Makers of deposition tools have to clean their process chambers between batches. They do it by sending nitrogen trifluoride (NF3) through a remote plasma source, which splits it into atomic fluorine just before it enters the chamber. We need such a source to bolt onto the tool, with its power supply and controls in the same case. Gas comes in through a flexible line on one long side and leaves to the chamber on the opposite side.

A leak, a metal particle or an unplanned stop can spoil costly wafers, so this is a premium product. Reliability comes first, but tool makers do compare prices. Technicians service it on the tool. Removing the service cover, or overheating, must open the tool's 24 V safety loop. All metal that can be touched must be earthed.

The maker builds vacuum and power equipment. It has machining, sheet-metal, winding, electronics and clean assembly shops, and regular suppliers of castings, mouldings, extrusions, ceramics, coatings, tube work and catalogue parts.

| Item | Target or limit |
|---|---|
| Volume | 400 a year |
| Power into the plasma | at least 3 kW, continuous |
| Gas | NF3 to 1.5 standard l/min at 1 to 10 mbar; argon to start |
| Base pressure | 0.001 mbar |
| Gas ports | KF40: recess 41.2 x 2.5 mm, six M5 on a 62 mm circle, bare face 75 mm |
| Supply | 208 V three-phase, at most 15 A |
| Cooling water | 6 l/min at 20 to 30 °C, up to 6.9 bar, 3/8 in tube |
| Room air | up to 40 °C |
| Room, with port covers and any latch | 480 x 310 x 205 mm |
| Mass | at most 20 kg |
| Plugs | heavy-duty 16B for power, D-sub 25 and 9 for signals; pushed in with 150 N and 85 N |

# The design

**What the numbers ask**

Splitting NF3 into nitrogen gas and atomic fluorine takes about 370 kJ/mol. At 1.5 l/min, or 0.0011 mol/s, that is 0.4 kW. Most of the 3 kW therefore becomes heat in the walls, so this is a cooling problem as much as a plasma one. I size for 3.5 kW in the plasma and 3.7 kW from the line. At 6 l/min the water warms by 3,700 / (0.1 x 4,186) = 9 K.

**Decisions**

1. **A ring of plasma as a transformer's secondary.** A microwave source needs a dielectric tube in the plasma. Fluorine etches fused silica, and at 70% magnetron efficiency 3 kW already takes 4.3 kW. Electrodes in the gas would sputter metal into the chamber. A closed ring driven through ferrite needs neither, and its walls can be water-cooled metal.

2. **Two core stacks, three turns each.** The ring is 2 x 112 + 2 x 77 = 378 mm long. I estimate that it needs 154 V at full power, still to be tested. The rectified line gives 280 V. Two stacks with paralleled three-turn primaries give 2 x 280 / 3 = 187 V round the ring.
   - Four turns would give 140 V, which is too little.
   - Two turns would raise the flux from 0.073 T to 0.11 T. With three turns it is 280 / (4 x 400 kHz x 3 x 800 mm²).
   - One stack giving 187 V at the same flux would need twice the section.

3. **Two like halves, turned 180° to each other.** Each plasma block holds one 25 mm leg and half of each 26 mm cross channel. This puts the ports on opposite sides, 77 mm apart along the case, which the flexible gas line takes up. The blocks are 6061-T6, hard anodised 55 µm. The junctions of leg and cross channels, and the mouths and lips between the halves, are rounded R1 to R2, because the coat closes only over round edges. The igniter's bore, the legs' mouths at the port blocks and the port blocks' own bores are still sharp in the model and must be rounded too.

4. **Two breaks in the metal.** A closed metal ring would short the transformer, so the blocks stand 1 mm apart at both cross channels. One break would carry the whole 187 V; two carry 93 V each.
   - An alumina ring 2.7 mm thick stops the closure and squeezes the 3.5 mm FFKM seal by 23%.
   - A lip on one block stands 2 mm proud, crosses the gap and reaches 1 mm into a seat in the other. It hides ring and seal from the plasma.
   - The M6 bolts run in PEEK sleeves. At 3 Nm each pulls 3 / (0.2 x 0.006) = 2.5 kN.

5. **No other closed turns.** Core clamps are screwed at one end only. Each block is earthed at its port end, and the pillar that carries the side plates is fixed at that end of the inlet block.

6. **Water in the walls, tubes outside.** Four 7 mm passages run the length of each leg, at least 5.5 mm from the gas. U-tubes and one long tube join everything into a single series path. Parallel paths would need manifolds and could starve one leg unnoticed. All compression fittings stand outside the case; four taper plugs are the only water closures inside. In each port block a weep groove parts the water seals from the gas seal.

7. **The power stage cools through its foot.** A cold plate with its own water would bring two fittings in beside 280 V. Instead the 19 mm plate stands on the outlet block through 1 mm of greased alumina, which costs about 1 K at the estimated 107 W, grease aside. I estimate the plate at 78 °C, to be tested; its cut-out opens at 90 °C.

8. **Cores cooled through potting and pressed shut.** The U-cores are power ferrite, ground on their mating faces. Silicone sponge under the clamps presses them together without cracking them. Filled silicone of 3 W/mK, poured into the window, carries their heat to the block across 2.25 mm on three sides. Their loss and temperature are still to be worked out.

9. **Ignition from behind a window.** A brass electrode sits behind a 3 mm alumina disc, so no metal electrode meets the gas. A disc spring sets the load on the disc, while the retainer over it is screwed down hard.

10. **A case of two plates and folded sheet.** A cast or moulded case would need tools paid for by 400 units a year. Two milled 9.5 mm side plates locate 2 mm sheet covers in shallow recesses. The upper plate comes off with four screws and releases the lid switch. The lower plate holds down a second one, on a 6 mm switch plate under the pillar's screws.

**Making, at 400 a year**

- Plasma and port blocks: milled and hard anodised, with seal lands and threads masked. The plasma blocks' long water holes are gun-drilled, so they are straight and start on an open face.
- Side plates, cold plate, socket well: milled, with corners that a cutter can reach.
- Covers: laser-cut and folded at one bend radius, then powder coated. Tray, flank plates, switch plate and window retainer: laser-cut flat.
- Pillar, mounting bars, core clamps: sawn from bar or section, then drilled.
- Posts, sleeves, electrode, holder, shipping caps: turned from bar.
- Tubes: bent in 316 at one radius, 22 mm, with straight ends for the ferrules.
- Alumina and ferrite parts: pressed, fired and ground on the mating faces.
- Primaries: litz, 300 strands of 0.1 mm, wound on formers and varnished.
- Bought: fittings, seals, semiconductors, line filter, ignition module, display, fan, switches and connectors.

**Assembly**

1. On each plasma block, fit cores, primary, cushions, clamps and mounting bars, and pour the potting. Add port block, fittings and flank plates. Screw the thermal switch, then the pillar and the switch plate with its lid switch, to the inlet half.
2. Seat alumina rings and seals, and bolt the halves together through their sleeves.
3. Fit the igniter and test for leaks with helium. Then bolt on the cold plate and mount its devices and power board.
4. Screw on faceted cover and fillers, fit the tubes and pressure test. Add the control cover with connectors, filter, display and board.
5. Fit the tray with fuse board and fan to the lower side plate, and lower the source onto it.
6. Wire and earth the unit, close the upper plate, then plug and cap it.

**Check against the brief**

| Target | Verdict |
|---|---|
| 400 a year | not shown: machine hours per unit have to be worked out; the pressed parts and the clamps' extruded section need tools of their own |
| 3 kW into the plasma | sized for 3.5 kW; to be tested |
| NF3 flow and pressure, argon start | to be tested |
| Base pressure 0.001 mbar | to be tested with helium on every unit |
| KF40 ports | met, on opposite sides: recess 41.2 x 2.5 mm, six M5 on a 62 mm circle, bare face 75 mm; whether the screws carry the unit on the tool needs a sum |
| 15 A at 208 V | 3,700 / (1.73 x 208) = 10.3 A at unity power factor; the rectifier's true current is to be tested |
| Water, 6.9 bar and 6 l/min | 3/8 in fittings met; pressure and flow resistance to be tested |
| 40 °C room air | to be tested |
| 480 x 310 x 205 mm | met: 431 x 277 x 184 mm capped; under 440 mm long with the latch swung |
| 20 kg | met: 16.8 kg |
| Plugs and their forces | connectors met; panel stiffness to be tested |
| Safety loop | met for the cover, not yet shown for overheating: five switches are in series, one at each side plate and one each on outlet block, inlet block and cold plate. The inlet block has its own because its water is up to 9 K warmer than what enters the outlet block, whose switch would miss that; whether all three cut-outs open in time is to be tested |
| Earthed metal | coats are masked at contacts, and blocks, tray and cover have earth leads; continuity to be tested |
| Cost | not costed |

**What I accept, and what is still open**

- The power stage has only about 12 K in hand before its cut-out, the price of keeping its cooling dry. This rests on estimates and isn't settled: if tests with 30 °C water and 40 °C air use it up, the plate or its foot must be thickened.
- In a series circuit the last block gets the warmest water, and one blockage stops all cooling. That stays open: the model has no strainer or flow switch, and the buyer must be asked whether the tool has them.
- PEEK creeps, so conical washers, pressed by 0.2 mm, follow it up on the sleeved bolts; the load left after creep when hot must be calculated before release.

I do not accept a lid switch that watches only the upper plate. The lower one is not a service cover, yet it unscrews as easily and carries the fuse board, live at 208 V, so it holds down a second lid switch in series with the first.

design.py (build123d, millimetres) builds the pieces and their assembly, and ends with product, the parts list, where each made piece names the folder of its shop programs. Its other words: bodies: what moves as one, the first standing still; joins: how the copies of a body hold; joints: a tree, each at 0 in the pose drawn; holds_by: the pair that keeps a setting, or hand, or load; order: each copy with the way it comes from, and how far; show: about six seconds of the product at work; part_of: the larger machine; in_place: wound, tied or threaded where it sits; yearly: how many are made in a year; spec: the ratings, loads, sizes and flows of such a product; harnesses: wires and cables with their ends, holds and runs, cut to length. Part 1 of 2:

FILE: design.py
from math import cos, radians, sin, tan

from build123d import *


X, Y, Z = Vector(1, 0, 0), Vector(0, 1, 0), Vector(0, 0, 1)
BOTH = (-1, 1)
PIPE, PIPE_IN, PIPE_DEPTH = 13.16, 9.5, 14.5  # R1/4 taper in an Rp1/4 port with 11 of full thread (ISO 7-1), and sealant
JACK = 2.84  # 4-40 UNC
PITCH = {3: 0.5, 4: 0.7, 5: 0.8, 6: 1.0, PIPE: 1.337, JACK: 0.635}
TAP_DRILL = {3: 2.5, 4: 3.3, 5: 4.2, 6: 5, PIPE: 11.5}
CLEAR = {2: 2.4, 3: 3.4, 4: 4.5, 5: 5.5}
POINT = tan(radians(20)) / 2  # length of a drill's point, in diameters
CLINCH_HOLE, STUD_HOLE, SMALL_STUD_HOLE = 4.2, 4, 3  # for self-clinching M3 nuts and standoffs, M4 studs and M3 studs
LINE_VOLTS, LINE_AMPS, BUS_VOLTS, PRIMARY_AMPS, PRIMARY_TURNS, DRIVE_HZ = 208, 11, 280, 7.6, 3, 400e3

# Side plates and posts
LENGTH, HEIGHT, WIDTH, PLATE_T, EDGE_R = 400, 219, 184, 9.5, 2
MID = WIDTH / 2
NOSE_R, NOSE_Y, NOSE_ANGLE, CORNER_R = 170, -41, 52, 3
PLATE_OUTLINE = [(0, -HEIGHT / 2, CORNER_R), (LENGTH - (HEIGHT / 2 + NOSE_Y) / tan(radians(NOSE_ANGLE)), -HEIGHT / 2, NOSE_R),
                 (LENGTH, NOSE_Y, CORNER_R), (LENGTH, HEIGHT / 2, CORNER_R), (0, HEIGHT / 2, CORNER_R)]
FLOOR, RECESS_PLAY = 8, 0.5  # the control cover stands in a groove of each plate, the others in a recess
INSIDE = MID - FLOOR
PLATE_SCREWS = [(77.5, 71), (77.5, -43), (314, 71), (331, -67)]  # into the cold plate, a post, the pillar and a post
PLUG_D, PLUG_DEPTH, PLUG_GRIP = 19, 5, 0.1
POST_D, POST_TAP = 10, 12
HEAD_SEAT_D, HEAD_SEAT_DEPTH = 9, 5.3  # the bar screws' heads guide the plates on

# Covers: corners of the outer face, with the metal on their left
SHEET, BEND_R, COVER_H = 2, 2, 2 * INSIDE - 0.7
PANEL_X, STEP_X, FACET_X, END_X, FACET_ANGLE = 13, 138, 309, 383, 32
CONTROL_Y, COVER_Y = 103.5, 95
LIP_Y, SEAM_Y, SEAM_Z = 80, 85, 66  # lips and their screws
OUTLET_X, LEG_PITCH, PORT_OFFSET = 198.5, 77, 9.5
INLET_X = OUTLET_X + LEG_PITCH
FRONT_BAR, REAR_BAR, BAR_W, BAR_H = OUTLET_X + PORT_OFFSET, INLET_X - PORT_OFFSET, 12.7, 25.4
BARS = {-1: FRONT_BAR, 1: REAR_BAR}
NOTCH = (85, 100)  # round a plasma block's flange
FACET_Y = (END_X - FACET_X) * tan(radians(FACET_ANGLE)) - COVER_Y
CONTROL_FOLD = [(STEP_X, LIP_Y), (STEP_X, CONTROL_Y), (PANEL_X, CONTROL_Y), (PANEL_X, -CONTROL_Y), (STEP_X, -CONTROL_Y), (STEP_X, -LIP_Y)]
FRONT_FOLD = [(STEP_X, -LIP_Y), (STEP_X, -COVER_Y), (FRONT_BAR - BAR_W / 2, -COVER_Y), (FRONT_BAR - BAR_W / 2, -LIP_Y)]
FACETED_FOLD = [(FRONT_BAR + BAR_W / 2, -LIP_Y), (FRONT_BAR + BAR_W / 2, -COVER_Y), (FACET_X, -COVER_Y), (END_X, FACET_Y),
                (END_X, COVER_Y), (REAR_BAR + BAR_W / 2, COVER_Y), (REAR_BAR + BAR_W / 2, LIP_Y)]
REAR_FOLD = [(REAR_BAR - BAR_W / 2, LIP_Y), (REAR_BAR - BAR_W / 2, COVER_Y), (STEP_X, COVER_Y), (STEP_X, LIP_Y)]
GROOVE_OUTLINE = [(*p, BEND_R + SHEET) for p in CONTROL_FOLD[1:5]]
RECESS_OUTLINE = [(*p, BEND_R + SHEET) for p in FACETED_FOLD[2:5] + [(PANEL_X + CONTROL_Y - COVER_Y, -s * COVER_Y) for s in BOTH]]

# Port block, about the gas port's axis (y) and the middle of the unit
BLOCK_L, BLOCK_W, BLOCK_TOP, BLOCK_SEAT, BLOCK_R, BLOCK_BREAK = 96, 99, 127, 96, 1, 0.5
SIDE = BLOCK_W / 2
BLOCK_END = {s: PORT_OFFSET + s * BLOCK_L / 2 for s in BOTH}
KF_FACE, KF_RING, KF_RECESS, KF_DEPTH, KF_CIRCLE, KF_TAP = 127.5, 75, 41.2, 2.5, 62, 8.5  # KF40 port
KF_HOLES = [(KF_CIRCLE / 2 * cos(radians(a)), -KF_FACE, KF_CIRCLE / 2 * sin(radians(a))) for a in range(0, 360, 60)]
PEG_HOLES, PEG_D, PEG_DEPTH = [(s * 16, KF_DEPTH - KF_FACE, 0) for s in BOTH], 2.5, 4
BLOCK_SCREWS = [(PORT_OFFSET + x, -BLOCK_TOP, s * 43) for x in (-35, -9.7, 9.7, 35) for s in BOTH]
BLOCK_BORE_D, BLOCK_BORE_DEPTH = 8.5, 4.5
SIDE_HOLES = [(PORT_OFFSET + s * 22.5, -112.5, -SIDE) for s in BOTH]
TAP = 9.5  # depth of the small blind threads
CAP_D, CAP_T, CAP_BREAK, CAP_MARK_D, CAP_MARK_DEPTH = 73.5, 5, 0.5, 9, 0.5
CAP_HOLES = [(x, z) for x, _, z in KF_HOLES[1::2]]

# Water
TUBE_D, TUBE_WALL, TUBE_R, WATER_Y = 9.53, 1.2, 22, 112.5  # 3/8 in tube; the fittings stand two radii apart
NUT_END, TUBE_STOP, U_LEG = 26.5, 9.5, 24
LONG_TUBE_X, LONG_TUBE_KNEE = 393, 61
LONG_TUBE_PATH = [(OUTLET_X + BLOCK_END[1] + TUBE_STOP, -WATER_Y), (LONG_TUBE_X - LONG_TUBE_KNEE, -WATER_Y),
                  (LONG_TUBE_X, LONG_TUBE_KNEE - WATER_Y), (LONG_TUBE_X, WATER_Y), (INLET_X - BLOCK_END[-1] + TUBE_STOP, WATER_Y)]
WATER_PORTS = {s: [(x, -WATER_Y, t * TUBE_R) for t in BOTH] for s, x in BLOCK_END.items()}
FLANK_SIZE, FLANK_T, FLANK_TAP = (30, 89), 5, 8.5
FLANK_AT = (-BLOCK_SEAT - FLANK_SIZE[0] / 2, 0)
FLANK_SCREWS = {s: [(x, -119, t * 37.5) for t in BOTH] for s, x in BLOCK_END.items()}
FLANK_HOLES = [([p[1:] for p in WATER_PORTS[1]], 20.5), ([p[1:] for p in FLANK_SCREWS[1]], CLEAR[4])]
WATER_D, TURN_D, WATER_X, TURN_Y, OVERRUN = 7, 8, 13, 71, 4  # drilled passages and the holes that cross them
WATER_HOLES = [(s * WATER_X, -BLOCK_SEAT, t * TUBE_R) for s in BOTH for t in BOTH]
TRANSFER_DEPTH = WATER_Y - BLOCK_SEAT + 2.5  # leaves a wall under the KF40 port's screws

# Seals as bore, cord, at their free size; grooves as inside, outside, depth
PORT_SEAL, PORT_GROOVE = (28, 2), (28, 33.2, 1.55)
WATER_SEAL, WATER_GROOVE = (9, 1.5), (0, 12, 1.15)
BREAK_SEAL, BREAK_GROOVE = (39, 3.5), (31.5, 48, 1.7)
WINDOW_SEAL, WINDOW_GROOVE = (15, 2), (15, 20.6, 1.55)
WEEP_D, WEEP_W, WEEP_DEPTH, WEEP_OUT = 36, 1, 0.5, -36  # parts water seals from gas seal, and opens outside the covers for drips and helium

# Plasma block, in the port block's frame
CHANNEL_D, CROSS_D, CROSS_Y, GAP = 25, 26, 56, 1
JUNCTION_R, MOUTH_R, LIP_R = 2, 1.5, 1  # hard anodising closes only over round edges
BACK, JOINT, FAR_END = -32, (LEG_PITCH - GAP) / 2, 82
FLANGE_END, FLANGE_T, FLANGE_TAP = 2 * PORT_OFFSET - BACK, 11, 12.5
FLANGE_THREADS = [(x, -BLOCK_SEAT, z) for x, _, z in BLOCK_SCREWS]
WAIST_X, WAIST_Y, WAIST_Z, COIL_ROOM = 20, 30, 30, 33
LIP_H, LIP_SEAT_D, LIP_SEAT_DEPTH = 2, 34.2, 2.3
BOLT_Z, BOLT_SEAT_X, BOLT_BORE_D, BOLT_HOLE_D, BOLT_TAP = 38, 24, 18.5, 9.5, 15
BOLT_HOLES = [(BACK, CROSS_Y, s * BOLT_Z) for s in BOTH]
BOLT_THREADS = [(JOINT, -CROSS_Y, s * BOLT_Z) for s in BOTH]
TURN_PORTS = [(BACK, TURN_Y, s * TUBE_R) for s in BOTH]
BAR_SCREW_Y, BAR_TAP = -76, 13
HEAD_SEATS = [(x, -s * BAR_SCREW_Y) for s, x in BARS.items()]
CLAMP_SCREWS = [(s * 12, -38) for s in BOTH]
SPACER_BORE, SPACER_T = 32, GAP + BREAK_GROOVE[2]
SLEEVE_D, SLEEVE_BORE, SLEEVE_L, COLLAR_D, COLLAR_T = 9.3, 6.2, JOINT - BOLT_SEAT_X + GAP / 2, 18, 3
WASHER_D, WASHER_T = 16, 1.6  # the collar stands out round the washer, so that it cannot bridge the break
CONE_H = 1.8  # the sleeved bolts take 3 Nm, and conical washers keep their load
PILLAR_Y, PILLAR_W, PILLAR_T = -PLATE_SCREWS[2][1], 16, 2 * (PLATE_SCREWS[2][0] - INLET_X + BACK)
PILLAR_SCREWS = [(BACK, PILLAR_Y, s * 35) for s in BOTH]

# Transformers
LIMB, CORE_T, CORE_LEFT, CORE_R_IN, CORE_R_OUT = 16, 25, -27, 2, 8  # power ferrite for 300 to 700 kHz, grade 3F36 or N49
CUSHION_SIZE, CUSHION_R = (36, 2 * CORE_T), 1
CUSHION_T, CUSHION_FITTED = 4, 2.75  # firm silicone sponge, which presses the ground faces shut
POTTING_T = 2.25
CORE_RIGHT, CORE_IN = WAIST_X + POTTING_T, WAIST_Z + POTTING_T
CORE_WINDOW, CORE_AT = (CORE_RIGHT - CORE_LEFT, 2 * CORE_IN), ((CORE_LEFT + CORE_RIGHT) / 2, 0)
SHIM = (LEG_PITCH - 2 * (CORE_RIGHT + LIMB), 2 * CORE_T, 70)
CUSHION_SEAT = CORE_IN + LIMB + CUSHION_FITTED - SIDE
CLAMP_W, CLAMP_T, CLAMP_HEEL, RIB_IN, RIB_OUT, RIB_H = 48, 8, -62, CORE_T + 0.5, CORE_T + 3, 5
CLAMP_SECTION = [(CLAMP_HEEL, 0), (-RIB_OUT, 0), (-RIB_OUT, -RIB_H), (-RIB_IN, -RIB_H), (-RIB_IN, CUSHION_SEAT),
                 (RIB_IN, CUSHION_SEAT), (RIB_IN, -RIB_H), (RIB_OUT, -RIB_H), (RIB_OUT, CLAMP_T), (CLAMP_HEEL, CLAMP_T)]
FORMER_PLAY, FORMER_T, COIL_BUILD, COIL_H = 1.2, 1, 2.5, 16
FORMER_W, FORMER_L = LIMB + FORMER_PLAY, 2 * CORE_T + FORMER_PLAY
COIL_X, COIL_W = CORE_LEFT - FORMER_W / 2, FORMER_W + 2 * (FORMER_T + COIL_BUILD)

# Igniter, thermal switch and earth terminals on the plasma blocks
IGNITER, IGNITER_D, WINDOW_X, WINDOW_SEAT_D = (BACK, -CROSS_Y, 0), 12, -17, 25.8
WINDOW_D, WINDOW_T = 25, 3
ELECTRODE_D, ELECTRODE_T, STEM_D, ELECTRODE_L, STEM_FLATS, FLATS_L = 12, 3, 8, 28, 7, 4
NECK_D, NECK_L, HOLDER_SCREW_R, HOLDER_PLAY = 12, 13, 17.5, 0.2
SPRING_T, SPRING_H = 0.7, 1.1  # disc spring, 1.6 high when free: it holds the window home with 540 N
HOLDER_L = WINDOW_X - WINDOW_T - BACK - SPRING_H
RETAINER_SIZE, RETAINER_T = (50, 30), 5
RETAINER_HOLES = [([(0, 0)], NECK_D + 1), ([(s * HOLDER_SCREW_R, 0) for s in BOTH], CLEAR[4])]
BOOSTER, BOOSTER_H, BOOSTER_EAR, BOOSTER_EAR_T = (BACK, -62, 37), 18, 23, 4
HOLDER_SCREWS = [(BACK, -CROSS_Y, s * HOLDER_SCREW_R) for s in BOTH]
BOOSTER_SCREWS = [(BACK, BOOSTER[1] + s * BOOSTER_EAR, BOOSTER[2]) for s in BOTH]
BLOCK_SWITCH, SWITCH_H = (BACK, -45, -37), 11
EARTH_SCREW, LINK_SCREW = (-14, -73, SIDE), (30, -73, SIDE)
SENSE_SCREW = (0, 39, SIDE)  # the outlet block is one turn through its core, so its far end shows half the loop voltage
LUG_T, LOCK_T, TIE_H = 0.8, 0.5, 5

# Cold plate and power board, about the middle of the cooled face
COLD_T, COLD_X, COLD_Y = 19, 91, 60
COLD_START, COLD_END = -45, OUTLET_X + BACK - GAP - COLD_X
FOOT_T, FOOT_H, FOOT_BOLT_Y, PLUG_NOTCH = JOINT - BOLT_SEAT_X, 25, 50, 16
FOOT_THREADS = [(BACK, FOOT_BOLT_Y, s * 12) for s in BOTH]
FOOT_HOLES = [(COLD_END, z, COLD_Y - y) for _, y, z in FOOT_THREADS]
NOTCH_TOP, NOTCH_DEPTH = COLD_Y - TURN_Y + PLUG_NOTCH / 2, 3
COLD_ENDS = [(PLATE_SCREWS[0][0] - COLD_X, s * INSIDE, COLD_Y - PLATE_SCREWS[0][1]) for s in BOTH]
BOARD_T, BOARD_HOLE, SMALL_HOLE, LEAD_HOLE = 1.6, 3.2, 2.2, 1.5
POWER_SIZE, POWER_LIFT = (90, 126), 15
POWER_MOUNTS = [(s * 40, t * 58) for s in BOTH for t in BOTH]
FETS, FET_REACH, FET_PITCH, FET_T, INSULATOR_T = [(x, 36) for x in (-24, -5, 14, 33)], 20, 5.45, 5, 1  # TO-247
RECTIFIER, RECTIFIER_REACH, RECTIFIER_PITCH, RECTIFIER_T = (0, -69), 16, 7.5, 5.5
FET_LEADS = [(k * FET_PITCH, -FET_REACH) for k in (-1, 0, 1)]
RECTIFIER_LEADS = [(k * RECTIFIER_PITCH, RECTIFIER_REACH) for k in range(-2, 3)]
PEGS, HEADER_PEG = {columns: [(s * x, -3.18) for s in BOTH] for columns, x in ((1, 6.17), (3, 10.87))}, 3  # 5.7 pitch power headers
POWER_HEADERS = [(0, -40), (8, 49), (26, 49)]
PLATE_SWITCH = (-28, 73)
LID_SIZE, LID_T, LID_PLUNGER = (28, 16), 10.3, 1  # miniature basic switch (DIN 41635 A), pressed past its operating point by a side plate
LID_SWITCH, LID_HOLES = (30, INSIDE - LID_PLUNGER - LID_SIZE[1] / 2), [(s * 11.1, s * 5.15) for s in BOTH]
LID_SCREWS = [(LID_SWITCH[0] + x, LID_SWITCH[1] + y) for x, y in LID_HOLES]

# Switch plate, about the middle of the pillar; its lid switch has the plunger down
SWITCH_PLATE_T, SWITCH_PLATE_TOP, SWITCH_FOOT_Y, SWITCH_FOOT_TOP = 6, 43, -32, -64
BASE_SWITCH = Plane(Vector(PILLAR_T / 2 + SWITCH_PLATE_T, -15, -LID_SWITCH[1]), x_dir=-Y, z_dir=X).location

# Tray, fuse board and fan
TRAY_SIZE, TRAY_AT = (126, 131), (101, -12.5)
TRAY_SCREWS, SINK_D = [(143, s * 46) for s in BOTH], 6.8
FUSE_SIZE, FUSE_AT, TRAY_LIFT = (76, 112), (124, -20), 12
FUSE_MOUNTS = [(s * 33.5, t * 51.5) for s in BOTH for t in BOTH]
FUSE_ROW = -12
FUSE_HEADERS = [(-15, FUSE_ROW + s * 33) for s in BOTH]
FAN_AT, FAN_T, FAN_PITCH = (62, 5), 10, 32
FUSE_POSTS = [(FUSE_AT[0] + x, FUSE_AT[1] + y) for x, y in FUSE_MOUNTS]
FAN_POSTS = [(FAN_AT[0] + s * FAN_PITCH / 2, FAN_AT[1] + t * FAN_PITCH / 2) for s in BOTH for t in BOTH]
EARTH_STUDS = [(60, -54), (58, -70), (76, -56)]
TRAY_CLINCHES = [(FUSE_POSTS + FAN_POSTS + TRAY_SCREWS, CLINCH_HOLE), (EARTH_STUDS, STUD_HOLE)]
TRAY_HOLES = [([PLATE_SCREWS[1]], POST_D + 2)]

# End panel, as (y, z) about its middle; depths from its outer face
INLET_Y, INLET_CUT = -60, (35, 82)  # heavy-duty housing, size 16B
INLET_HOLES = [(s * 16, t * 51.5) for s in BOTH for t in BOTH]
INLET_SCREWS = [(INLET_Y + y, z) for y, z in INLET_HOLES]
PANEL_STUD = (INLET_Y, INLET_HOLES[0][1])  # under the housing's flange
INLET_FLANGE, INSERT_BACK, PIVOT, LEVER_SWING = 4, 10, 16, 35
DISPLAY_Y, DISPLAY_CUT, DISPLAY_HEADER, BEZEL_H = 62, (15, 98), 55.2, 9
DISPLAY_HOLES = [(s * 15.5, t * 56.5) for s in BOTH for t in BOTH]
WELL_Y, WELL_CUT, WELL_SIZE, WELL_R, WELL_FLOOR = 13.5, (43, 70), (51, 88), 3.5, 1.5
SOCKETS = {25: (23, 38.4, 47.04), 9: (5, 16.3, 25)}  # D-sub: place, shell, jack screws
SOCKET_CUTS = {25: (42.5, 11.4), 9: (20.5, 11.4)}  # rear-mount cut-outs (IEC 60807-3), which pass the plugs' shells
SHELL_H, JACK_HOLE = 7.9, 3.1
JACKS = [(y, s * jacks / 2) for y, _, jacks in SOCKETS.values() for s in BOTH]
WELL_SCREW = (1, -25)
WELL_STUDS = [(WELL_Y + s * 14, t * 39.5) for s in BOTH for t in BOTH]  # flush under the paint
PANEL_WINDOWS = [(INLET_Y, INLET_CUT, 2), (WELL_Y, WELL_CUT, WELL_R), (DISPLAY_Y, DISPLAY_CUT, 1)]
CONTROL_SIZE, CONTROL_AT, CONTROL_LIFT, SOCKET_LIFT = (112, 130), 28, 20, 6
WELL_BACK = CONTROL_LIFT - SOCKET_LIFT
CONTROL_POSTS = [(y, s * 48) for y in (-8, 36) for s in BOTH]
CONTROL_BOLTS = [WELL_SCREW] + [(DISPLAY_Y + y, z) for y, z in DISPLAY_HOLES]
CONTROL_MOUNTS, CONTROL_HOLES = ([(y - CONTROL_AT, z) for y, z in points] for points in (CONTROL_POSTS, CONTROL_BOLTS))
PANEL_CLINCHES = [([(PANEL_X, *p) for p in points], d)
                  for points, d in ((CONTROL_POSTS, CLINCH_HOLE), ([PANEL_STUD], STUD_HOLE), (WELL_STUDS, SMALL_STUD_HOLE))]

# Line filter, inside the control cover's front wall on weld studs, which leave no mark outside
FILTER_AT, FILTER_SIZE, FILTER_H, FILTER_PITCH, FILTER_EAR = (92, SHEET - CONTROL_Y, 14), (52, 63), 38, 74.6, 0.8
FILTER_STUDS = [(0, s * FILTER_PITCH / 2) for s in BOTH]


# ---------------------------------------------------------------- features
def at(points, way=Z, lift=0):
    """A place at each point, lifted along the way that its z axis points."""
    return [Plane(Vector(p) + way * lift, x_dir=Z if way.X else X, z_dir=way).location for p in points]


def brick(x, y, z, mode=Mode.ADD):
    with Locations((sum(x) / 2, sum(y) / 2, sum(z) / 2)):
        Box(*[abs(b - a) for a, b in (x, y, z)], mode=mode)


def disc(d, z0, z1, mode=Mode.ADD):
    with Locations((0, 0, (z0 + z1) / 2)):
        Cylinder(d / 2, abs(z1 - z0), mode=mode)


def prism(section, z0, z1, mode=Mode.ADD):
    extrude(Pos(0, 0, z0) * section, z1 - z0, dir=Z, mode=mode)


def drill(places, d, depth):
    with Locations(places):
        disc(d, -depth, 0, Mode.SUBTRACT)


def passage(places, d, depth):
    """A drilled passage, with the drill's point."""
    for place in places:
        with BuildSketch(Plane(place * Rot(90, 0, 0)), mode=Mode.PRIVATE) as s:
            Polygon((0, 0), (0, -depth - POINT * d), (d / 2, -depth), (d / 2, 0), align=None)
        revolve(s.sketch, Axis(place), mode=Mode.SUBTRACT)


def tap(places, size, depth):
    drill(places, TAP_DRILL[size], depth + 1.5 * PITCH[size])
    drill(places, size, depth)


def groove(places, inside, outside, depth):
    with Locations(places):
        add(Pos(0, 0, -depth) * make_ring(outside, inside, depth), mode=Mode.SUBTRACT)


def rounded(corners, grow=0):
    """An outline from corners (x, y, radius)."""
    with BuildSketch() as s:
        Polygon(*[c[:2] for c in corners], align=None)
        for x, y, r in corners:
            if r:
                fillet(s.vertices().sort_by_distance((x, y, 0))[0], r)
        if grow:
            offset(amount=grow)
    return s.sketch


def oblong(size, r, centre=(0, 0)):
    with BuildSketch() as s, Locations(centre):
        RectangleRounded(*size, r)
    return s.sketch


def hexagon(flats):
    with BuildSketch() as s:
        RegularPolygon(flats / 2, 6, major_radius=False, rotation=30)
    return s.sketch


def d_shape(y, length, height=SHELL_H):
    """Corners of a D-sub shell, whose ends slope at 10 degrees."""
    h, slope, r = height / 2, height * tan(radians(10)), height / 4
    return [(y + h, -length / 2, r), (y + h, length / 2, r), (y - h, length / 2 - slope, r), (y - h, slope - length / 2, r)]


def socket_window(ways):
    """The cut-out has its length on the line of the jack screws."""
    length, height = SOCKET_CUTS[ways]
    return d_shape(SOCKETS[ways][0], length + height * tan(radians(10)), height)


def pipe(path):
    with BuildPart() as p:
        with BuildSketch(Plane(path @ 0, z_dir=path % 0)):
            Circle(TUBE_D / 2)
            Circle(TUBE_D / 2 - TUBE_WALL, mode=Mode.SUBTRACT)
        sweep(path=path)
    return p.part


# ---------------------------------------------------------------- housing
def make_upper_side_plate():
    """The outer face lies at z = 0."""
    with BuildPart() as p:
        prism(rounded(PLATE_OUTLINE), -PLATE_T, 0)
        fillet(p.edges().filter_by(Plane.XY), EDGE_R)
        prism(rounded(RECESS_OUTLINE, RECESS_PLAY), -PLATE_T, -FLOOR, Mode.SUBTRACT)
        prism(rounded(GROOVE_OUTLINE, RECESS_PLAY) - rounded(GROOVE_OUTLINE, -SHEET - RECESS_PLAY), -PLATE_T, -FLOOR, Mode.SUBTRACT)
        drill(at(PLATE_SCREWS), PLUG_D, PLUG_DEPTH)
        drill(at(PLATE_SCREWS), CLEAR[5], FLOOR)
        drill(at(HEAD_SEATS, -Z, FLOOR), HEAD_SEAT_D, HEAD_SEAT_DEPTH)
    return p.part


def make_lower_side_plate():
    with BuildPart() as p:
        add(make_upper_side_plate().mirror(Plane.XY))
        with Locations(at(TRAY_SCREWS, -Z)):
            CounterSinkHole(CLEAR[3] / 2, SINK_D / 2, counter_sink_angle=90)
    return p.part


def make_post():
    with BuildPart() as p:
        disc(POST_D, -INSIDE, INSIDE)
        for s in BOTH:
            tap(at([(0, 0)], Z * s, INSIDE), 5, POST_TAP)
    return p.part


def make_pillar():
    """Screwed to the earthed end of the inlet block, it carries both side plates."""
    with BuildPart() as p:
        Box(PILLAR_T, PILLAR_W, 2 * INSIDE)
        drill(at([(PILLAR_T / 2, 0, z) for *_, z in PILLAR_SCREWS], X), CLEAR[5], PILLAR_T)
        for s in BOTH:
            tap(at([(0, 0)], Z * s, INSIDE), 5, POST_TAP)
    return p.part


def make_switch_plate():
    """Held by the pillar's screws, it carries the lid switch that the lower side plate presses."""
    face, bottom = PILLAR_T / 2 + SWITCH_PLATE_T, RECESS_PLAY - INSIDE
    with BuildPart() as p:
        brick((PILLAR_T / 2, face), (-PILLAR_W / 2, PILLAR_W / 2), (bottom, SWITCH_PLATE_TOP))
        brick((PILLAR_T / 2, face), (SWITCH_FOOT_Y, PILLAR_W / 2), (bottom, SWITCH_FOOT_TOP))
        drill(at([(face, 0, z) for *_, z in PILLAR_SCREWS], X), CLEAR[5], SWITCH_PLATE_T)
        tap([BASE_SWITCH * Pos(hole) for hole in LID_HOLES], 3, SWITCH_PLATE_T)
    return p.part


def lip_hole(fold, x):
    """The fillers carry clinch nuts where they meet the control cover."""
    return CLINCH_HOLE if x == STEP_X and fold != CONTROL_FOLD else CLEAR[3]


def make_cover(fold):
    """Folded sheet with a screwed lip at each end, notched where it closes round a plasma block."""
    with BuildPart() as p:
        with BuildSketch():
            with BuildLine():
                FilletPolyline(*fold, radius=BEND_R + SHEET)
                offset(amount=SHEET, side=Side.LEFT)
            make_face()
        extrude(amount=COVER_H / 2, both=True)
        for x, y in (fold[0], fold[-1]):
            s = y / LIP_Y
            drill(at([(x, s * SEAM_Y, t * SEAM_Z) for t in BOTH], X, SHEET), lip_hole(fold, x), 2 * SHEET)
            if x != STEP_X:
                with Locations((BARS[s], s * COVER_Y)):
                    Box(NOTCH[0], 2 * BAR_H, NOTCH[1], mode=Mode.SUBTRACT)
    return p.part


def make_faceted_cover():
    return make_cover(FACETED_FOLD)


def make_front_filler():
    return make_cover(FRONT_FOLD)


def make_rear_filler():
    return make_cover(REAR_FOLD)


def make_control_cover():
    with BuildPart() as p:
        add(make_cover(CONTROL_FOLD))
        with BuildSketch(Plane.YZ.offset(PANEL_X)):
            for y, size, r in PANEL_WINDOWS:
                with Locations((y, 0)):
                    RectangleRounded(*size, r)
            with Locations(INLET_SCREWS):
                Circle(CLEAR[4] / 2)
        extrude(amount=SHEET, mode=Mode.SUBTRACT)
        for points, d in PANEL_CLINCHES:
            drill(at(points, -X), d, SHEET)
    return p.part


def make_socket_well():
    with BuildPart() as p:
        prism(oblong(WELL_SIZE, WELL_R, (WELL_Y, 0)), SHEET, WELL_BACK)
        prism(oblong(WELL_CUT, WELL_R, (WELL_Y, 0)), SHEET, WELL_BACK - WELL_FLOOR, Mode.SUBTRACT)
        for ways in SOCKETS:
            prism(rounded(socket_window(ways)), SHEET, WELL_BACK, Mode.SUBTRACT)
        drill(at(WELL_STUDS, Z, WELL_BACK), CLEAR[3], WELL_BACK)
        drill(at(JACKS, Z, WELL_BACK), JACK_HOLE, WELL_FLOOR)
        drill(at([WELL_SCREW], Z, WELL_BACK), CLEAR[2], WELL_FLOOR)
    return p.part


def make_mounting_bar():
    with BuildPart() as p:
        brick((-BAR_W / 2, BAR_W / 2), (-COVER_Y, BAR_H - COVER_Y), (SIDE, INSIDE))
        drill(at([(0, BAR_SCREW_Y, INSIDE)]), CLEAR[5], INSIDE - SIDE)
        tap(at([(BAR_W / 2, -SEAM_Y, SEAM_Z)], X), 3, BAR_W)
    return p.part


def make_tray():
    with BuildPart() as p:
        prism(oblong(TRAY_SIZE, CORNER_R, TRAY_AT), 0, SHEET)
        for points, d in TRAY_HOLES + TRAY_CLINCHES:
            drill(at(points, Z, SHEET), d, SHEET)
    return p.part


# ---------------------------------------------------------------- gas and water
def make_port_block():
    with BuildPart() as p:
        brick(BLOCK_END.values(), (-BLOCK_TOP, -BLOCK_SEAT), (-SIDE, SIDE))
        fillet(p.edges().filter_by(Axis.Y), BLOCK_R)
        chamfer(p.faces().sort_by(Axis.Y)[0].edges(), BLOCK_BREAK)
        with Locations(Plane.XZ):
            disc(KF_RING, BLOCK_TOP, KF_FACE)
            disc(KF_RECESS, KF_FACE - KF_DEPTH, KF_FACE, Mode.SUBTRACT)
            disc(CHANNEL_D, BLOCK_SEAT, KF_FACE, Mode.SUBTRACT)
        tap(at(KF_HOLES, -Y), 5, KF_TAP)
        drill(at(PEG_HOLES, -Y), PEG_D, PEG_DEPTH)
        drill(at(BLOCK_SCREWS, -Y), BLOCK_BORE_D, BLOCK_BORE_DEPTH)
        drill(at(BLOCK_SCREWS, -Y), CLEAR[4], BLOCK_TOP - BLOCK_SEAT)
        groove(at([(0, -BLOCK_SEAT, 0)], Y), *PORT_GROOVE)
        groove(at([(0, -BLOCK_SEAT, 0)], Y), WEEP_D - WEEP_W, WEEP_D + WEEP_W, WEEP_DEPTH)
        with BuildSketch(Plane.XZ.offset(BLOCK_SEAT)):
            SlotArc(Edge.make_line((WEEP_OUT, 0), (-WEEP_D / 2, 0)), WEEP_W)
        extrude(amount=WEEP_DEPTH, mode=Mode.SUBTRACT)
        drill(at(WATER_HOLES, Y), *WATER_GROOVE[1:])
        passage(at(WATER_HOLES, Y), TURN_D, TRANSFER_DEPTH)
        for s, x in BLOCK_END.items():
            passage(at(WATER_PORTS[s], X * s), WATER_D, abs(x) - WATER_X)
            tap(at(WATER_PORTS[s], X * s), PIPE, PIPE_DEPTH)
            tap(at(FLANK_SCREWS[s], X * s), 4, FLANK_TAP)
        tap(at(SIDE_HOLES, -Z), 6, TAP)
    return p.part


def make_plasma_block():
    """Half of the loop: one leg, waisted for the cores, and half of each cross channel."""
    with BuildPart() as p:
        brick((BACK, FLANGE_END), (-BLOCK_SEAT, FLANGE_T - BLOCK_SEAT), (-SIDE, SIDE))
        brick((BACK, JOINT), (-BLOCK_SEAT, -WAIST_Y), (-SIDE, SIDE))
        Box(2 * WAIST_X, 2 * WAIST_Y, 2 * WAIST_Z)
        brick((BACK, JOINT), (WAIST_Y, FAR_END), (-SIDE, SIDE))
        brick((BACK, -WAIST_X), (-COIL_ROOM, COIL_ROOM), (-SIDE, SIDE), Mode.SUBTRACT)  # clear of the live primary
        near, far = at([(JOINT, s * CROSS_Y, 0) for s in BOTH], X)
        drill(far, *BREAK_GROOVE[1:])
        with Locations(far):
            disc(BREAK_GROOVE[0], -BREAK_GROOVE[2], LIP_H)  # the lip shields spacer and seal from the plasma
        drill(near, LIP_SEAT_D, LIP_SEAT_DEPTH)
        drill(at([(JOINT, s * CROSS_Y, 0) for s in BOTH], X, LIP_H), CROSS_D, JOINT + LIP_H)
        with Locations(at([(0, s * CROSS_Y, 0) for s in BOTH], X)):
            Sphere(CROSS_D / 2, arc_size2=0, align=(Align.CENTER, Align.CENTER, Align.MAX), mode=Mode.SUBTRACT)
        drill(at([(0, -BLOCK_SEAT, 0)], -Y), CHANNEL_D, BLOCK_SEAT + CROSS_Y)
        fillet([e for e in p.edges(Select.NEW) if e.center().Y > 1 - BLOCK_SEAT], JUNCTION_R)
        for d, x, r in ((CROSS_D, JOINT + LIP_H, MOUTH_R), (CROSS_D, JOINT - LIP_SEAT_DEPTH, MOUTH_R),
                        (BREAK_GROOVE[0], JOINT + LIP_H, LIP_R), (LIP_SEAT_D, JOINT, LIP_R)):
            fillet([e for e in p.edges().filter_by(GeomType.CIRCLE) if abs(e.radius - d / 2) + abs(e.arc_center.X - x) < 0.01], r)
        drill(at(WATER_HOLES, -Y), WATER_D, BLOCK_SEAT + TURN_Y)
        drill(at(TURN_PORTS, -X), TURN_D, WATER_X - BACK + OVERRUN)
        tap(at(TURN_PORTS, -X), PIPE, PIPE_DEPTH)
        tap(at(FLANGE_THREADS, -Y), 4, FLANGE_TAP)
        drill(at(BOLT_HOLES, -X), BOLT_BORE_D, BOLT_SEAT_X - BACK)
        drill(at(BOLT_HOLES, -X), BOLT_HOLE_D, JOINT - BACK)
        tap(at(BOLT_THREADS, X), 6, BOLT_TAP)
        tap(at([LINK_SCREW]), 4, TAP)
        for s in BOTH:
            tap(at(CLAMP_SCREWS, Z * s, SIDE), 4, TAP)
            tap(at([(PORT_OFFSET, BAR_SCREW_Y)], Z * s, SIDE), 5, BAR_TAP)
    return p.part


def make_inlet_plasma_block():
    with BuildPart() as p:
        add(make_plasma_block())
        tap(at(PILLAR_SCREWS, -X), 5, BAR_TAP)
        tap(at([BLOCK_SWITCH], -X), 4, TAP)
    return p.part


def make_outlet_plasma_block():
    """This half carries igniter, booster, thermal switch and the cold plate."""
    with BuildPart() as p:
        add(make_plasma_block())
        tap(at(FOOT_THREADS, -X), 6, BOLT_TAP)
        drill(at([IGNITER], -X), WINDOW_SEAT_D, WINDOW_X - BACK)
        drill(at([IGNITER], -X), IGNITER_D, -BACK)
        groove(at([IGNITER], -X, BACK - WINDOW_X), *WINDOW_GROOVE)
        tap(at(BOOSTER_SCREWS, -X), 3, TAP)
        tap(at(HOLDER_SCREWS + [BLOCK_SWITCH], -X) + at([EARTH_SCREW, SENSE_SCREW]), 4, TAP)
    return p.part


def make_flank_plate():
    with BuildPart() as p:
        prism(oblong(FLANK_SIZE, BLOCK_R, FLANK_AT), -FLANK_T / 2, FLANK_T / 2)
        for points, d in FLANK_HOLES:
            drill(at(points, Z, FLANK_T / 2), d, FLANK_T)
    return p.part


def make_shipping_cap():
    with BuildPart() as p:
        disc(CAP_D, 0, CAP_T)
        chamfer(p.edges().sort_by(Axis.Z)[-1], CAP_BREAK)
        disc(CAP_MARK_D, CAP_T - CAP_MARK_DEPTH, CAP_T, Mode.SUBTRACT)
        drill(at(CAP_HOLES, Z, CAP_T), CLEAR[5], CAP_T)
    return p.part


def make_u_tube():
    with BuildLine() as path:
        Line((U_LEG, -TUBE_R), (0, -TUBE_R))
        ThreePointArc((0, -TUBE_R), (-TUBE_R, 0), (0, TUBE_R))
        Line((0, TUBE_R), (U_LEG, TUBE_R))
    return pipe(path.wire())


def make_long_tube():
    with BuildLine() as path:
        FilletPolyline(*LONG_TUBE_PATH, radius=TUBE_R)
    return pipe(path.wire())


def foot_cuts():
    """Holes for the sleeved bolts, and notches over the block's pipe plugs, which open away from the boards."""
    drill(at(FOOT_HOLES, X, NOTCH_DEPTH), BOLT_HOLE_D, FOOT_T + NOTCH_DEPTH)
    with BuildSketch(Plane.YZ.offset(COLD_END), mode=Mode.PRIVATE) as notches, Locations([(s * TUBE_R, -COLD_T) for s in BOTH]):
        SlotOverall(2 * (COLD_T + NOTCH_TOP), PLUG_NOTCH, rotation=90)
    extrude(notches.sketch, NOTCH_DEPTH, both=True, mode=Mode.SUBTRACT)


def make_foot_insulator(stock=0):
    """Greased on both faces, it passes the heat and keeps the cold plate from closing a turn round the core."""
    with BuildPart() as p:
        brick((COLD_END - stock, COLD_END + GAP + stock), (-SIDE, SIDE), (-COLD_T, FOOT_H))
        foot_cuts()
    return p.part


def make_cold_plate():
    """Its foot leads the power stage's heat into the water-cooled outlet block, so that all tubes and fittings stay outside the case."""
    with BuildPart() as p:
        brick((COLD_START, COLD_END), (-INSIDE, INSIDE), (-COLD_T, 0))
        brick((COLD_END - FOOT_T, COLD_END), (-SIDE, SIDE), (0, FOOT_H))
        foot_cuts()
        tap(at(POWER_MOUNTS + FETS + [RECTIFIER] + LID_SCREWS), 3, TAP)
        tap(at([PLATE_SWITCH]), 4, TAP)
        for s, point in zip(BOTH, COLD_ENDS):
            tap(at([point], Y * s), 5, POST_TAP)
    return p.part


# ---------------------------------------------------------------- breaks, transformers, igniter, boards
def make_ring(outside, bore, height):
    with BuildPart() as p:
        disc(outside, 0, height)
        Hole(bore / 2)
    return p.part


def make_dielectric_spacer():
    return make_ring(BREAK_SEAL[0], SPACER_BORE, SPACER_T)


def make_bolt_sleeve():
    with BuildPart() as p:
        disc(COLLAR_D, -COLLAR_T, 0)
        disc(SLEEVE_D, 0, SLEEVE_L)
        Hole(SLEEVE_BORE / 2)
    return p.part


def make_u_core(stock=0):
    """Stock is left on the mating faces for grinding."""
    with BuildPart() as p:
        with BuildSketch(Plane.XZ), Locations(CORE_AT):
            RectangleRounded(*[size + 2 * LIMB for size in CORE_WINDOW], CORE_R_OUT)
            RectangleRounded(*CORE_WINDOW, CORE_R_IN, mode=Mode.SUBTRACT)
        extrude(amount=CORE_T / 2, both=True)
        split(bisect_by=Plane.XY.offset(-stock))
    return p.part


def make_core_potting():
    """Poured between tape dams once the cores are shut, and cured warm, it leads the heat of all four limbs into the block."""
    with BuildPart() as p:
        with BuildSketch(Plane.XZ):
            add(oblong(CORE_WINDOW, CORE_R_IN, CORE_AT))
            Rectangle(2 * WAIST_X, 2 * WAIST_Z, mode=Mode.SUBTRACT)
        extrude(amount=CORE_T, both=True)
        with Locations((COIL_X, 0)):
            add([make_coil_former(), make_primary()], mode=Mode.SUBTRACT)
    return p.part


def make_core_cushion():
    with BuildPart() as p:
        prism(oblong(CUSHION_SIZE, CUSHION_R), -CUSHION_T, 0)
    return p.part


def make_core_shim():
    """Keeps the two stacks apart in the loop's window."""
    with BuildPart() as p:
        Box(*SHIM)
    return p.part


def make_core_clamp():
    """Two ribs straddle the core stack. It is screwed at one end only, so that it closes no turn round the core."""
    with BuildPart() as p:
        with BuildSketch(Plane.YZ):
            Polygon(*CLAMP_SECTION, align=None)
        extrude(amount=CLAMP_W / 2, both=True)
        drill(at(CLAMP_SCREWS, Z, CLAMP_T), CLEAR[4], CLAMP_T)
    return p.part


def make_coil_former():
    with BuildPart() as p:
        prism(oblong((FORMER_W + 2 * FORMER_T, FORMER_L + 2 * FORMER_T), FORMER_T), -COIL_H / 2 - 3, COIL_H / 2 + 3)
        Box(FORMER_W, FORMER_L, 2 * COIL_H, mode=Mode.SUBTRACT)
    return p.part


def make_primary():
    with BuildPart() as p:
        with BuildSketch():
            for build, mode in (FORMER_T + COIL_BUILD, Mode.ADD), (FORMER_T, Mode.SUBTRACT):
                RectangleRounded(FORMER_W + 2 * build, FORMER_L + 2 * build, build, mode=mode)
        extrude(amount=COIL_H / 2, both=True)
    return p.part


def make_ignition_window(stock=0):
    with BuildPart() as p:
        disc(WINDOW_D, -stock, WINDOW_T + stock)
    return p.part


def make_electrode():
    with BuildPart() as p:
        disc(ELECTRODE_D, 0, ELECTRODE_T)
        disc(STEM_D, 0, ELECTRODE_L)
        for s in BOTH:  # a spanner holds it while the terminal is tightened
            brick((s * STEM_FLATS / 2, s * STEM_D), (-STEM_D, STEM_D), (ELECTRODE_L - FLATS_L, ELECTRODE_L), Mode.SUBTRACT)
        tap(at([(0, 0, ELECTRODE_L)]), 4, TAP)
    return p.part


def make_electrode_holder():
    with BuildPart() as p:
        disc(NECK_D, -NECK_L, 0)
        disc(WINDOW_D, 0, HOLDER_L)
        disc(ELECTRODE_D + HOLDER_PLAY, HOLDER_L - ELECTRODE_T, HOLDER_L, Mode.SUBTRACT)
        Hole((STEM_D + HOLDER_PLAY) / 2)
    return p.part


def make_window_retainer():
    """It is screwed down hard on the block, and the disc spring under it sets the load on the window."""
    with BuildPart() as p:
        prism(oblong(RETAINER_SIZE, CORNER_R), 0, RETAINER_T)
        for points, d in RETAINER_HOLES:
            drill(at(points, Z, RETAINER_T), d, RETAINER_T)
    return p.part


def make_board(size, mounts, patterns):
    """Each pattern is the places of some parts, the holes of one part and their size."""
    with BuildPart() as p:
        with BuildSketch():
            Rectangle(*size)
            for places, holes, d in (mounts, [(0, 0)], BOARD_HOLE), *patterns:
                with Locations(places), Locations(holes):
                    Circle(d / 2, mode=Mode.SUBTRACT)
        extrude(amount=BOARD_T)
    return p.part


def make_fuse_board():
    return make_board(FUSE_SIZE, FUSE_MOUNTS, [(FUSE_HEADERS, PEGS[3], HEADER_PEG)])


def make_control_board():
    return make_board(CONTROL_SIZE, CONTROL_MOUNTS, [(CONTROL_HOLES, [(0, 0)], SMALL_HOLE)])


def make_power_board():
    """A key reaches each transistor's screw through a hole."""
    return make_board(POWER_SIZE, POWER_MOUNTS + FETS, [(FETS, FET_LEADS, LEAD_HOLE), ([RECTIFIER], RECTIFIER_LEADS, LEAD_HOLE),
                                                        (POWER_HEADERS[:1], PEGS[3], HEADER_PEG), (POWER_HEADERS[1:], PEGS[1], HEADER_PEG)])


# ---------------------------------------------------------------- bought parts
def make_cap_screw(d, length):
    head, key = {2: (3.8, 1.5), 3: (5.5, 2.5), 4: (7, 3), 5: (8.5, 4), 6: (10, 5)}[d]
    with BuildPart() as p:
        disc(head, 0, d)
        chamfer(p.edges().sort_by(Axis.Z)[-1], d / 12)
        disc(d, -length, 0)
        prism(hexagon(key), 0.45 * d, d, Mode.SUBTRACT)
    return p.part


def make_button_screw(d, length):
    r, h = 0.95 * d, 0.55 * d
    with BuildPart() as p:
        with BuildSketch(Plane.XZ):
            with BuildLine():
                Polyline((0.4 * d, h), (0, h), (0, -length), (d / 2, -length), (d / 2, 0), (r, 0), (r, 0.15 * h))
                RadiusArc((0.4 * d, h), (r, 0.15 * h), d)
            make_face()
        revolve()
        prism(hexagon((d + 1) / 2), 0.4 * h, h, Mode.SUBTRACT)
    return p.part


def make_cover_screw():
    """A hexagon head, which a ratchet spanner reaches from the open side."""
    with BuildPart() as p:
        prism(hexagon(5.5), 0, 2)
        disc(3, -6, 0)
    return p.part


def make_tray_screw():
    with BuildPart() as p:
        Cone(1.5, 3.36, 1.86, align=(Align.CENTER, Align.CENTER, Align.MAX))
        disc(3, -12, 0)
        prism(hexagon(2), -1.3, 0, Mode.SUBTRACT)
    return p.part


def make_blanking_screw():
    with BuildPart() as p:
        disc(6, -8, 0)
        prism(hexagon(3), -3, 0, Mode.SUBTRACT)
    return p.part


def make_pipe_plug():
    with BuildPart() as p:
        disc(PIPE, -PIPE_IN, 0.5)
        prism(hexagon(7), -4.5, 0.5, Mode.SUBTRACT)
    return p.part


def make_nut(d, flats):
    with BuildPart() as p:
        prism(hexagon(flats), 0, 0.8 * d)
        Hole(d / 2)
    return p.part


def make_clinch_nut():
    with BuildPart() as p:
        disc(6.3, 0, 1.5)
        disc(CLINCH_HOLE, -0.9, 0)
        Hole(1.5)
    return p.part


def make_panel_standoff():  # its hexagon head and undercut sink into the sheet and lock it there
    with BuildPart() as p:
        disc(CLINCH_HOLE, 0, CONTROL_LIFT)
        disc(3, CONTROL_LIFT / 2, CONTROL_LIFT, Mode.SUBTRACT)
    return p.part


def make_stud(d, length):
    with BuildPart() as p:
        disc(d, 0, length)
    return p.part


def make_disc_spring(outside, bore, thickness, height):
    """At its fitted height; the outer edge stands on z = 0."""
    with BuildPart() as p:
        with BuildSketch(Plane.XZ):
            Polygon((outside / 2, 0), (outside / 2, thickness), (bore / 2, height), (bore / 2, height - thickness), align=None)
        revolve()
    return p.part


def make_o_ring(bore, cord):
    with BuildPart() as p:
        Torus((bore + cord) / 2, cord / 2)
    return p.part


def make_hole_plug():
    """Six thin fingers hold it, and a pick lifts it by the lip of its dome."""
    r = PLUG_D / 2
    with BuildPart() as p:
        with BuildSketch(Plane.XZ):
            with BuildLine():
                Polyline((0, 0), (0, -1.8), (r - 2.1, -1.8), (r - 2.1, -PLUG_DEPTH), (r - 0.5, -PLUG_DEPTH), (r + PLUG_GRIP, -4.3),
                         (r + PLUG_GRIP, -3.8), (r - 1.4, -3.2), (r - 1.4, -1.8), (r - 0.6, -1.8), (r - 0.6, -1.2))
                TangentArc((0, 0), (r - 0.6, -1.2), tangent=(1, 0))
            make_face()
        revolve()
        with PolarLocations(r, 6):
            brick((-3, 3), (-2, 2), (-PLUG_DEPTH, -1.8), Mode.SUBTRACT)
    return p.part


def make_fitting():
    """3/8 in compression to R1/4, with its nut and ferrules; z = 0 is the face that it is screwed into."""
    with BuildPart() as p:
        disc(20.4, 12, 23)
        chamfer(p.edges().filter_by(GeomType.CIRCLE), 1.4)
        prism(hexagon(17.46), 12, 23, Mode.INTERSECT)
        disc(16.5, 23, NUT_END)
        chamfer(p.edges().sort_by(Axis.Z)[-1], 1.2)
        prism(hexagon(15.9), 2.5, 8)
        disc(PIPE, -PIPE_IN, 12)
        disc(TUBE_D, TUBE_STOP, NUT_END, Mode.SUBTRACT)
        Hole(7.1 / 2)
    return p.part


def make_blanking_plug():
    with BuildPart() as p:
        disc(TUBE_D, TUBE_STOP, NUT_END + 3)
        chamfer(p.edges().sort_by(Axis.Z)[-1], 0.6)
    return p.part


def make_inlet_housing():
    """The power inlet's parts stand on the panel at z = 0 and face -z."""
    with BuildPart() as p:
        prism(oblong((43.5, 113.5), 4), -INLET_FLANGE, 0)
        prism(oblong((43, 93), 5), -27, 0)
        with Locations(at([(0, 0, -PIVOT)], Y)):
            disc(6, -53, 53)
        prism(oblong(INLET_CUT, 2), -27, 0, Mode.SUBTRACT)
        drill(at(INLET_HOLES), CLEAR[4], INLET_FLANGE)
    return p.part


def make_inlet_gasket():
    with BuildPart() as p:
        prism(oblong((42, 91), 5), -29.5, -27)
        prism(oblong(INLET_CUT, 2), -29.5, -27, Mode.SUBTRACT)
    return p.part


def make_inlet_insert():
    with BuildPart() as p:
        prism(oblong((33, 78), 2), -36, INSERT_BACK)
        prism(oblong(INLET_CUT, 2), -27, -22)
        prism(oblong((28, 66), 1), -36, -22, Mode.SUBTRACT)
        with GridLocations(13, 21, 2, 3):
            disc(4, -34, -22)
    return p.part


def make_lever_hook():
    with BuildPart() as p:
        prism(rounded([(-37.2, -12, 0), (-37.2, -22, 0), (-22, -24, 4), (-19, -44, 9), (2, -44, 9), (2, -24, 8), (-16, -12, 4)]), 0, 1.5)
        drill(at([(-10, -35, 1.5)]), 5, 1.5)
    return p.part


def make_inlet_lever():
    with BuildPart() as p:
        cheek = rounded([(7, -9, 6), (-37, -10, 2), (-37, -25, 2), (7, -23, 6)])
        for s in BOTH:
            extrude(Plane.XZ.offset(s * 47) * cheek, 5.5, dir=-Y * s)
            brick((-37, -31), (s * 43, s * 47), (-23, -10))
        brick((-34, -31), (-47, 47), (-23, -10))
        brick((-41, -31), (-41, 41), (-23, -20.5))
        fillet(p.edges().filter_by(Axis.Z).group_by(Axis.X)[0], 4)
        for k in range(6):  # zigzag ribs
            with Locations(Pos(-35, 13.5 * (k - 2.5), -15.5) * Rot(35 if k % 2 else -35, 0, 0)):
                Box(4, 17, 1.4)
        drill(at([(0, 53, -PIVOT)], Y), 6.2, 106)
        with Locations(LEVER_HOOKS):
            add(make_lever_hook(), mode=Mode.SUBTRACT)
    return p.part


def make_display():
    """24 x 2 character module: bezel, board and pin header."""
    with BuildPart() as p:
        prism(oblong((26, 104), 1), WELL_BACK - WELL_FLOOR - BEZEL_H, WELL_BACK)
        prism(oblong((36, 118), 1), WELL_BACK - WELL_FLOOR, WELL_BACK)
        prism(oblong((20.3, 5.1), 0.3, (0, DISPLAY_HEADER)), WELL_BACK, CONTROL_LIFT)
        drill(at(DISPLAY_HOLES, Z, WELL_BACK), 2.5, WELL_FLOOR)
    return p.part


def make_socket(ways):
    _, shell, jacks = SOCKETS[ways]
    with BuildPart() as p:
        prism(rounded(d_shape(0, shell)), -6, SOCKET_LIFT)
        prism(oblong((12.5, jacks + 6), 1), 0, 1)
        with GridLocations(0, jacks, 1, 2):
            disc(5.5, 0, SOCKET_LIFT)
            Hole(JACK / 2)
        for x, count in (1.42, ways // 2 + 1), (-1.42, ways // 2):
            drill(at([(x, 2.77 * (k - (count - 1) / 2)) for k in range(count)], -Z, 6), 1.1, 5)
    return p.part


def make_jack_screw():
    with BuildPart() as p:
        prism(hexagon(4.75), 0, 4.8)
        disc(JACK, -6, 0)
        disc(2.4, 1, 4.8, Mode.SUBTRACT)
    return p.part

def make_power_device(width, reach, height, leads, board):
    """A flat package about its screw hole, with its leads bent up through the board."""
    with BuildPart() as p:
        brick((-width / 2, width / 2), reach, (0, height))
        for x, y in leads:
            brick((x - 0.6, x + 0.6), (0, y), (2.4, 3))
            brick((x - 0.6, x + 0.6), (y - 0.35, y + 0.35), (2.4, board + BOARD_T + 1))
        Hole(1.8)
    return p.part


def make_insulator():
    with BuildPart() as p:
        brick((-8.75, 8.75), (-17, 8), (0, INSULATOR_T))
        Hole(1.7)
    return p.part


def make_booster():
    with BuildPart() as p:
        prism(oblong((22, 38), 2), 0, BOOSTER_H)
        prism(oblong((12, 54), 3), 0, BOOSTER_EAR_T)
        with GridLocations(0, 2 * BOOSTER_EAR, 1, 2):
            Hole(CLEAR[3] / 2)
    return p.part


def make_thermal_switch():
    with BuildPart() as p:
        disc(4, -6, 0)
        prism(hexagon(14), 0, 4)
        disc(13, 4, SWITCH_H)
    return p.part


def make_lid_switch():
    with BuildPart() as p:
        prism(oblong(LID_SIZE, 2), 0, LID_T)
        brick((-10.5, -7.5), (0, LID_SIZE[1] / 2 + LID_PLUNGER), (3, LID_T - 3))
        with Locations(LID_HOLES):
            Hole(BOARD_HOLE / 2)
    return p.part


def make_line_filter():
    with BuildPart() as p:
        prism(oblong(FILTER_SIZE, 4), 0, FILTER_H)
        prism(oblong((20, FILTER_PITCH + 11), 5), 0, FILTER_EAR)
        with Locations(FILTER_STUDS):
            Hole(CLEAR[4] / 2)
    return p.part


def make_fan():
    with BuildPart() as p:
        prism(oblong((40, 40), 3), 0, FAN_T)
        Hole(19)
        disc(18, 0, FAN_T - 1)
        with PolarLocations(0, 2, 45, 180):
            brick((-19.5, 19.5), (-1, 1), (0, 1.5))
        with PolarLocations(13, 7), Locations((0, 0, 5.5)):
            Box(10, 8, 0.8, rotation=(40, 0, 0))
        with GridLocations(FAN_PITCH, FAN_PITCH, 2, 2):
            Hole(CLEAR[3] / 2)
    return p.part


def make_tie_mount():
    with BuildPart() as p:
        prism(oblong((19, 19), 2), 0, 1.5)
        brick((-4.5, 4.5), (-2.5, 2.5), (1.5, TIE_H))
        brick((-2.5, 2.5), (-2.5, 2.5), (1.5, TIE_H - 1.5), Mode.SUBTRACT)
    return p.part


# ---------------------------------------------------------------- places
OUTLET, INLET = Pos(OUTLET_X, 0, MID), Pos(INLET_X, 0, MID) * Rot(0, 0, 180)  # the inlet side repeats the outlet side's details
SHELL, TRAY = Pos(0, 0, MID), Pos(0, 0, FLOOR)
PANEL = Pos(PANEL_X, 0, MID) * Plane.YZ.location
POWER_INLET = PANEL * Pos(INLET_Y, 0)
COLD = Pos(COLD_X, COLD_Y, MID) * Plane.XZ.location
LOWER_LID = SHELL * Pos(PLATE_SCREWS[2]) * BASE_SWITCH
FLIPS = (Rot(0, 180, 0), Rot(0, 0, 0))  # below and above the loop's plane
LEVER_HOOKS = [Plane.XZ.offset(s * 49.75 - 0.75).location for s in BOTH]
CAPS = [half * Plane.XZ.offset(KF_FACE).location * Rot(0, 0, turn) for half, turn in ((OUTLET, 0), (INLET, 60))]
PLATE_FACES = at(PLATE_SCREWS, -Z) + at(PLATE_SCREWS, Z, WIDTH)
STEP_SEAMS = [(STEP_X, s * SEAM_Y, t * SEAM_Z) for s in BOTH for t in BOTH]
BAR_SEAMS = [(x, s * SEAM_Y, t * SEAM_Z) for s, x in BARS.items() for t in BOTH]
ELECTRODE = OUTLET * at([IGNITER], -X, -SPRING_H - HOLDER_L)[0]
STUDS = [TRAY * Pos(p) for p in EARTH_STUDS] + [PANEL * Pos(PANEL_STUD)]
STUD_LUGS = [stud * Pos(0, 0, SHEET) for stud in STUDS]
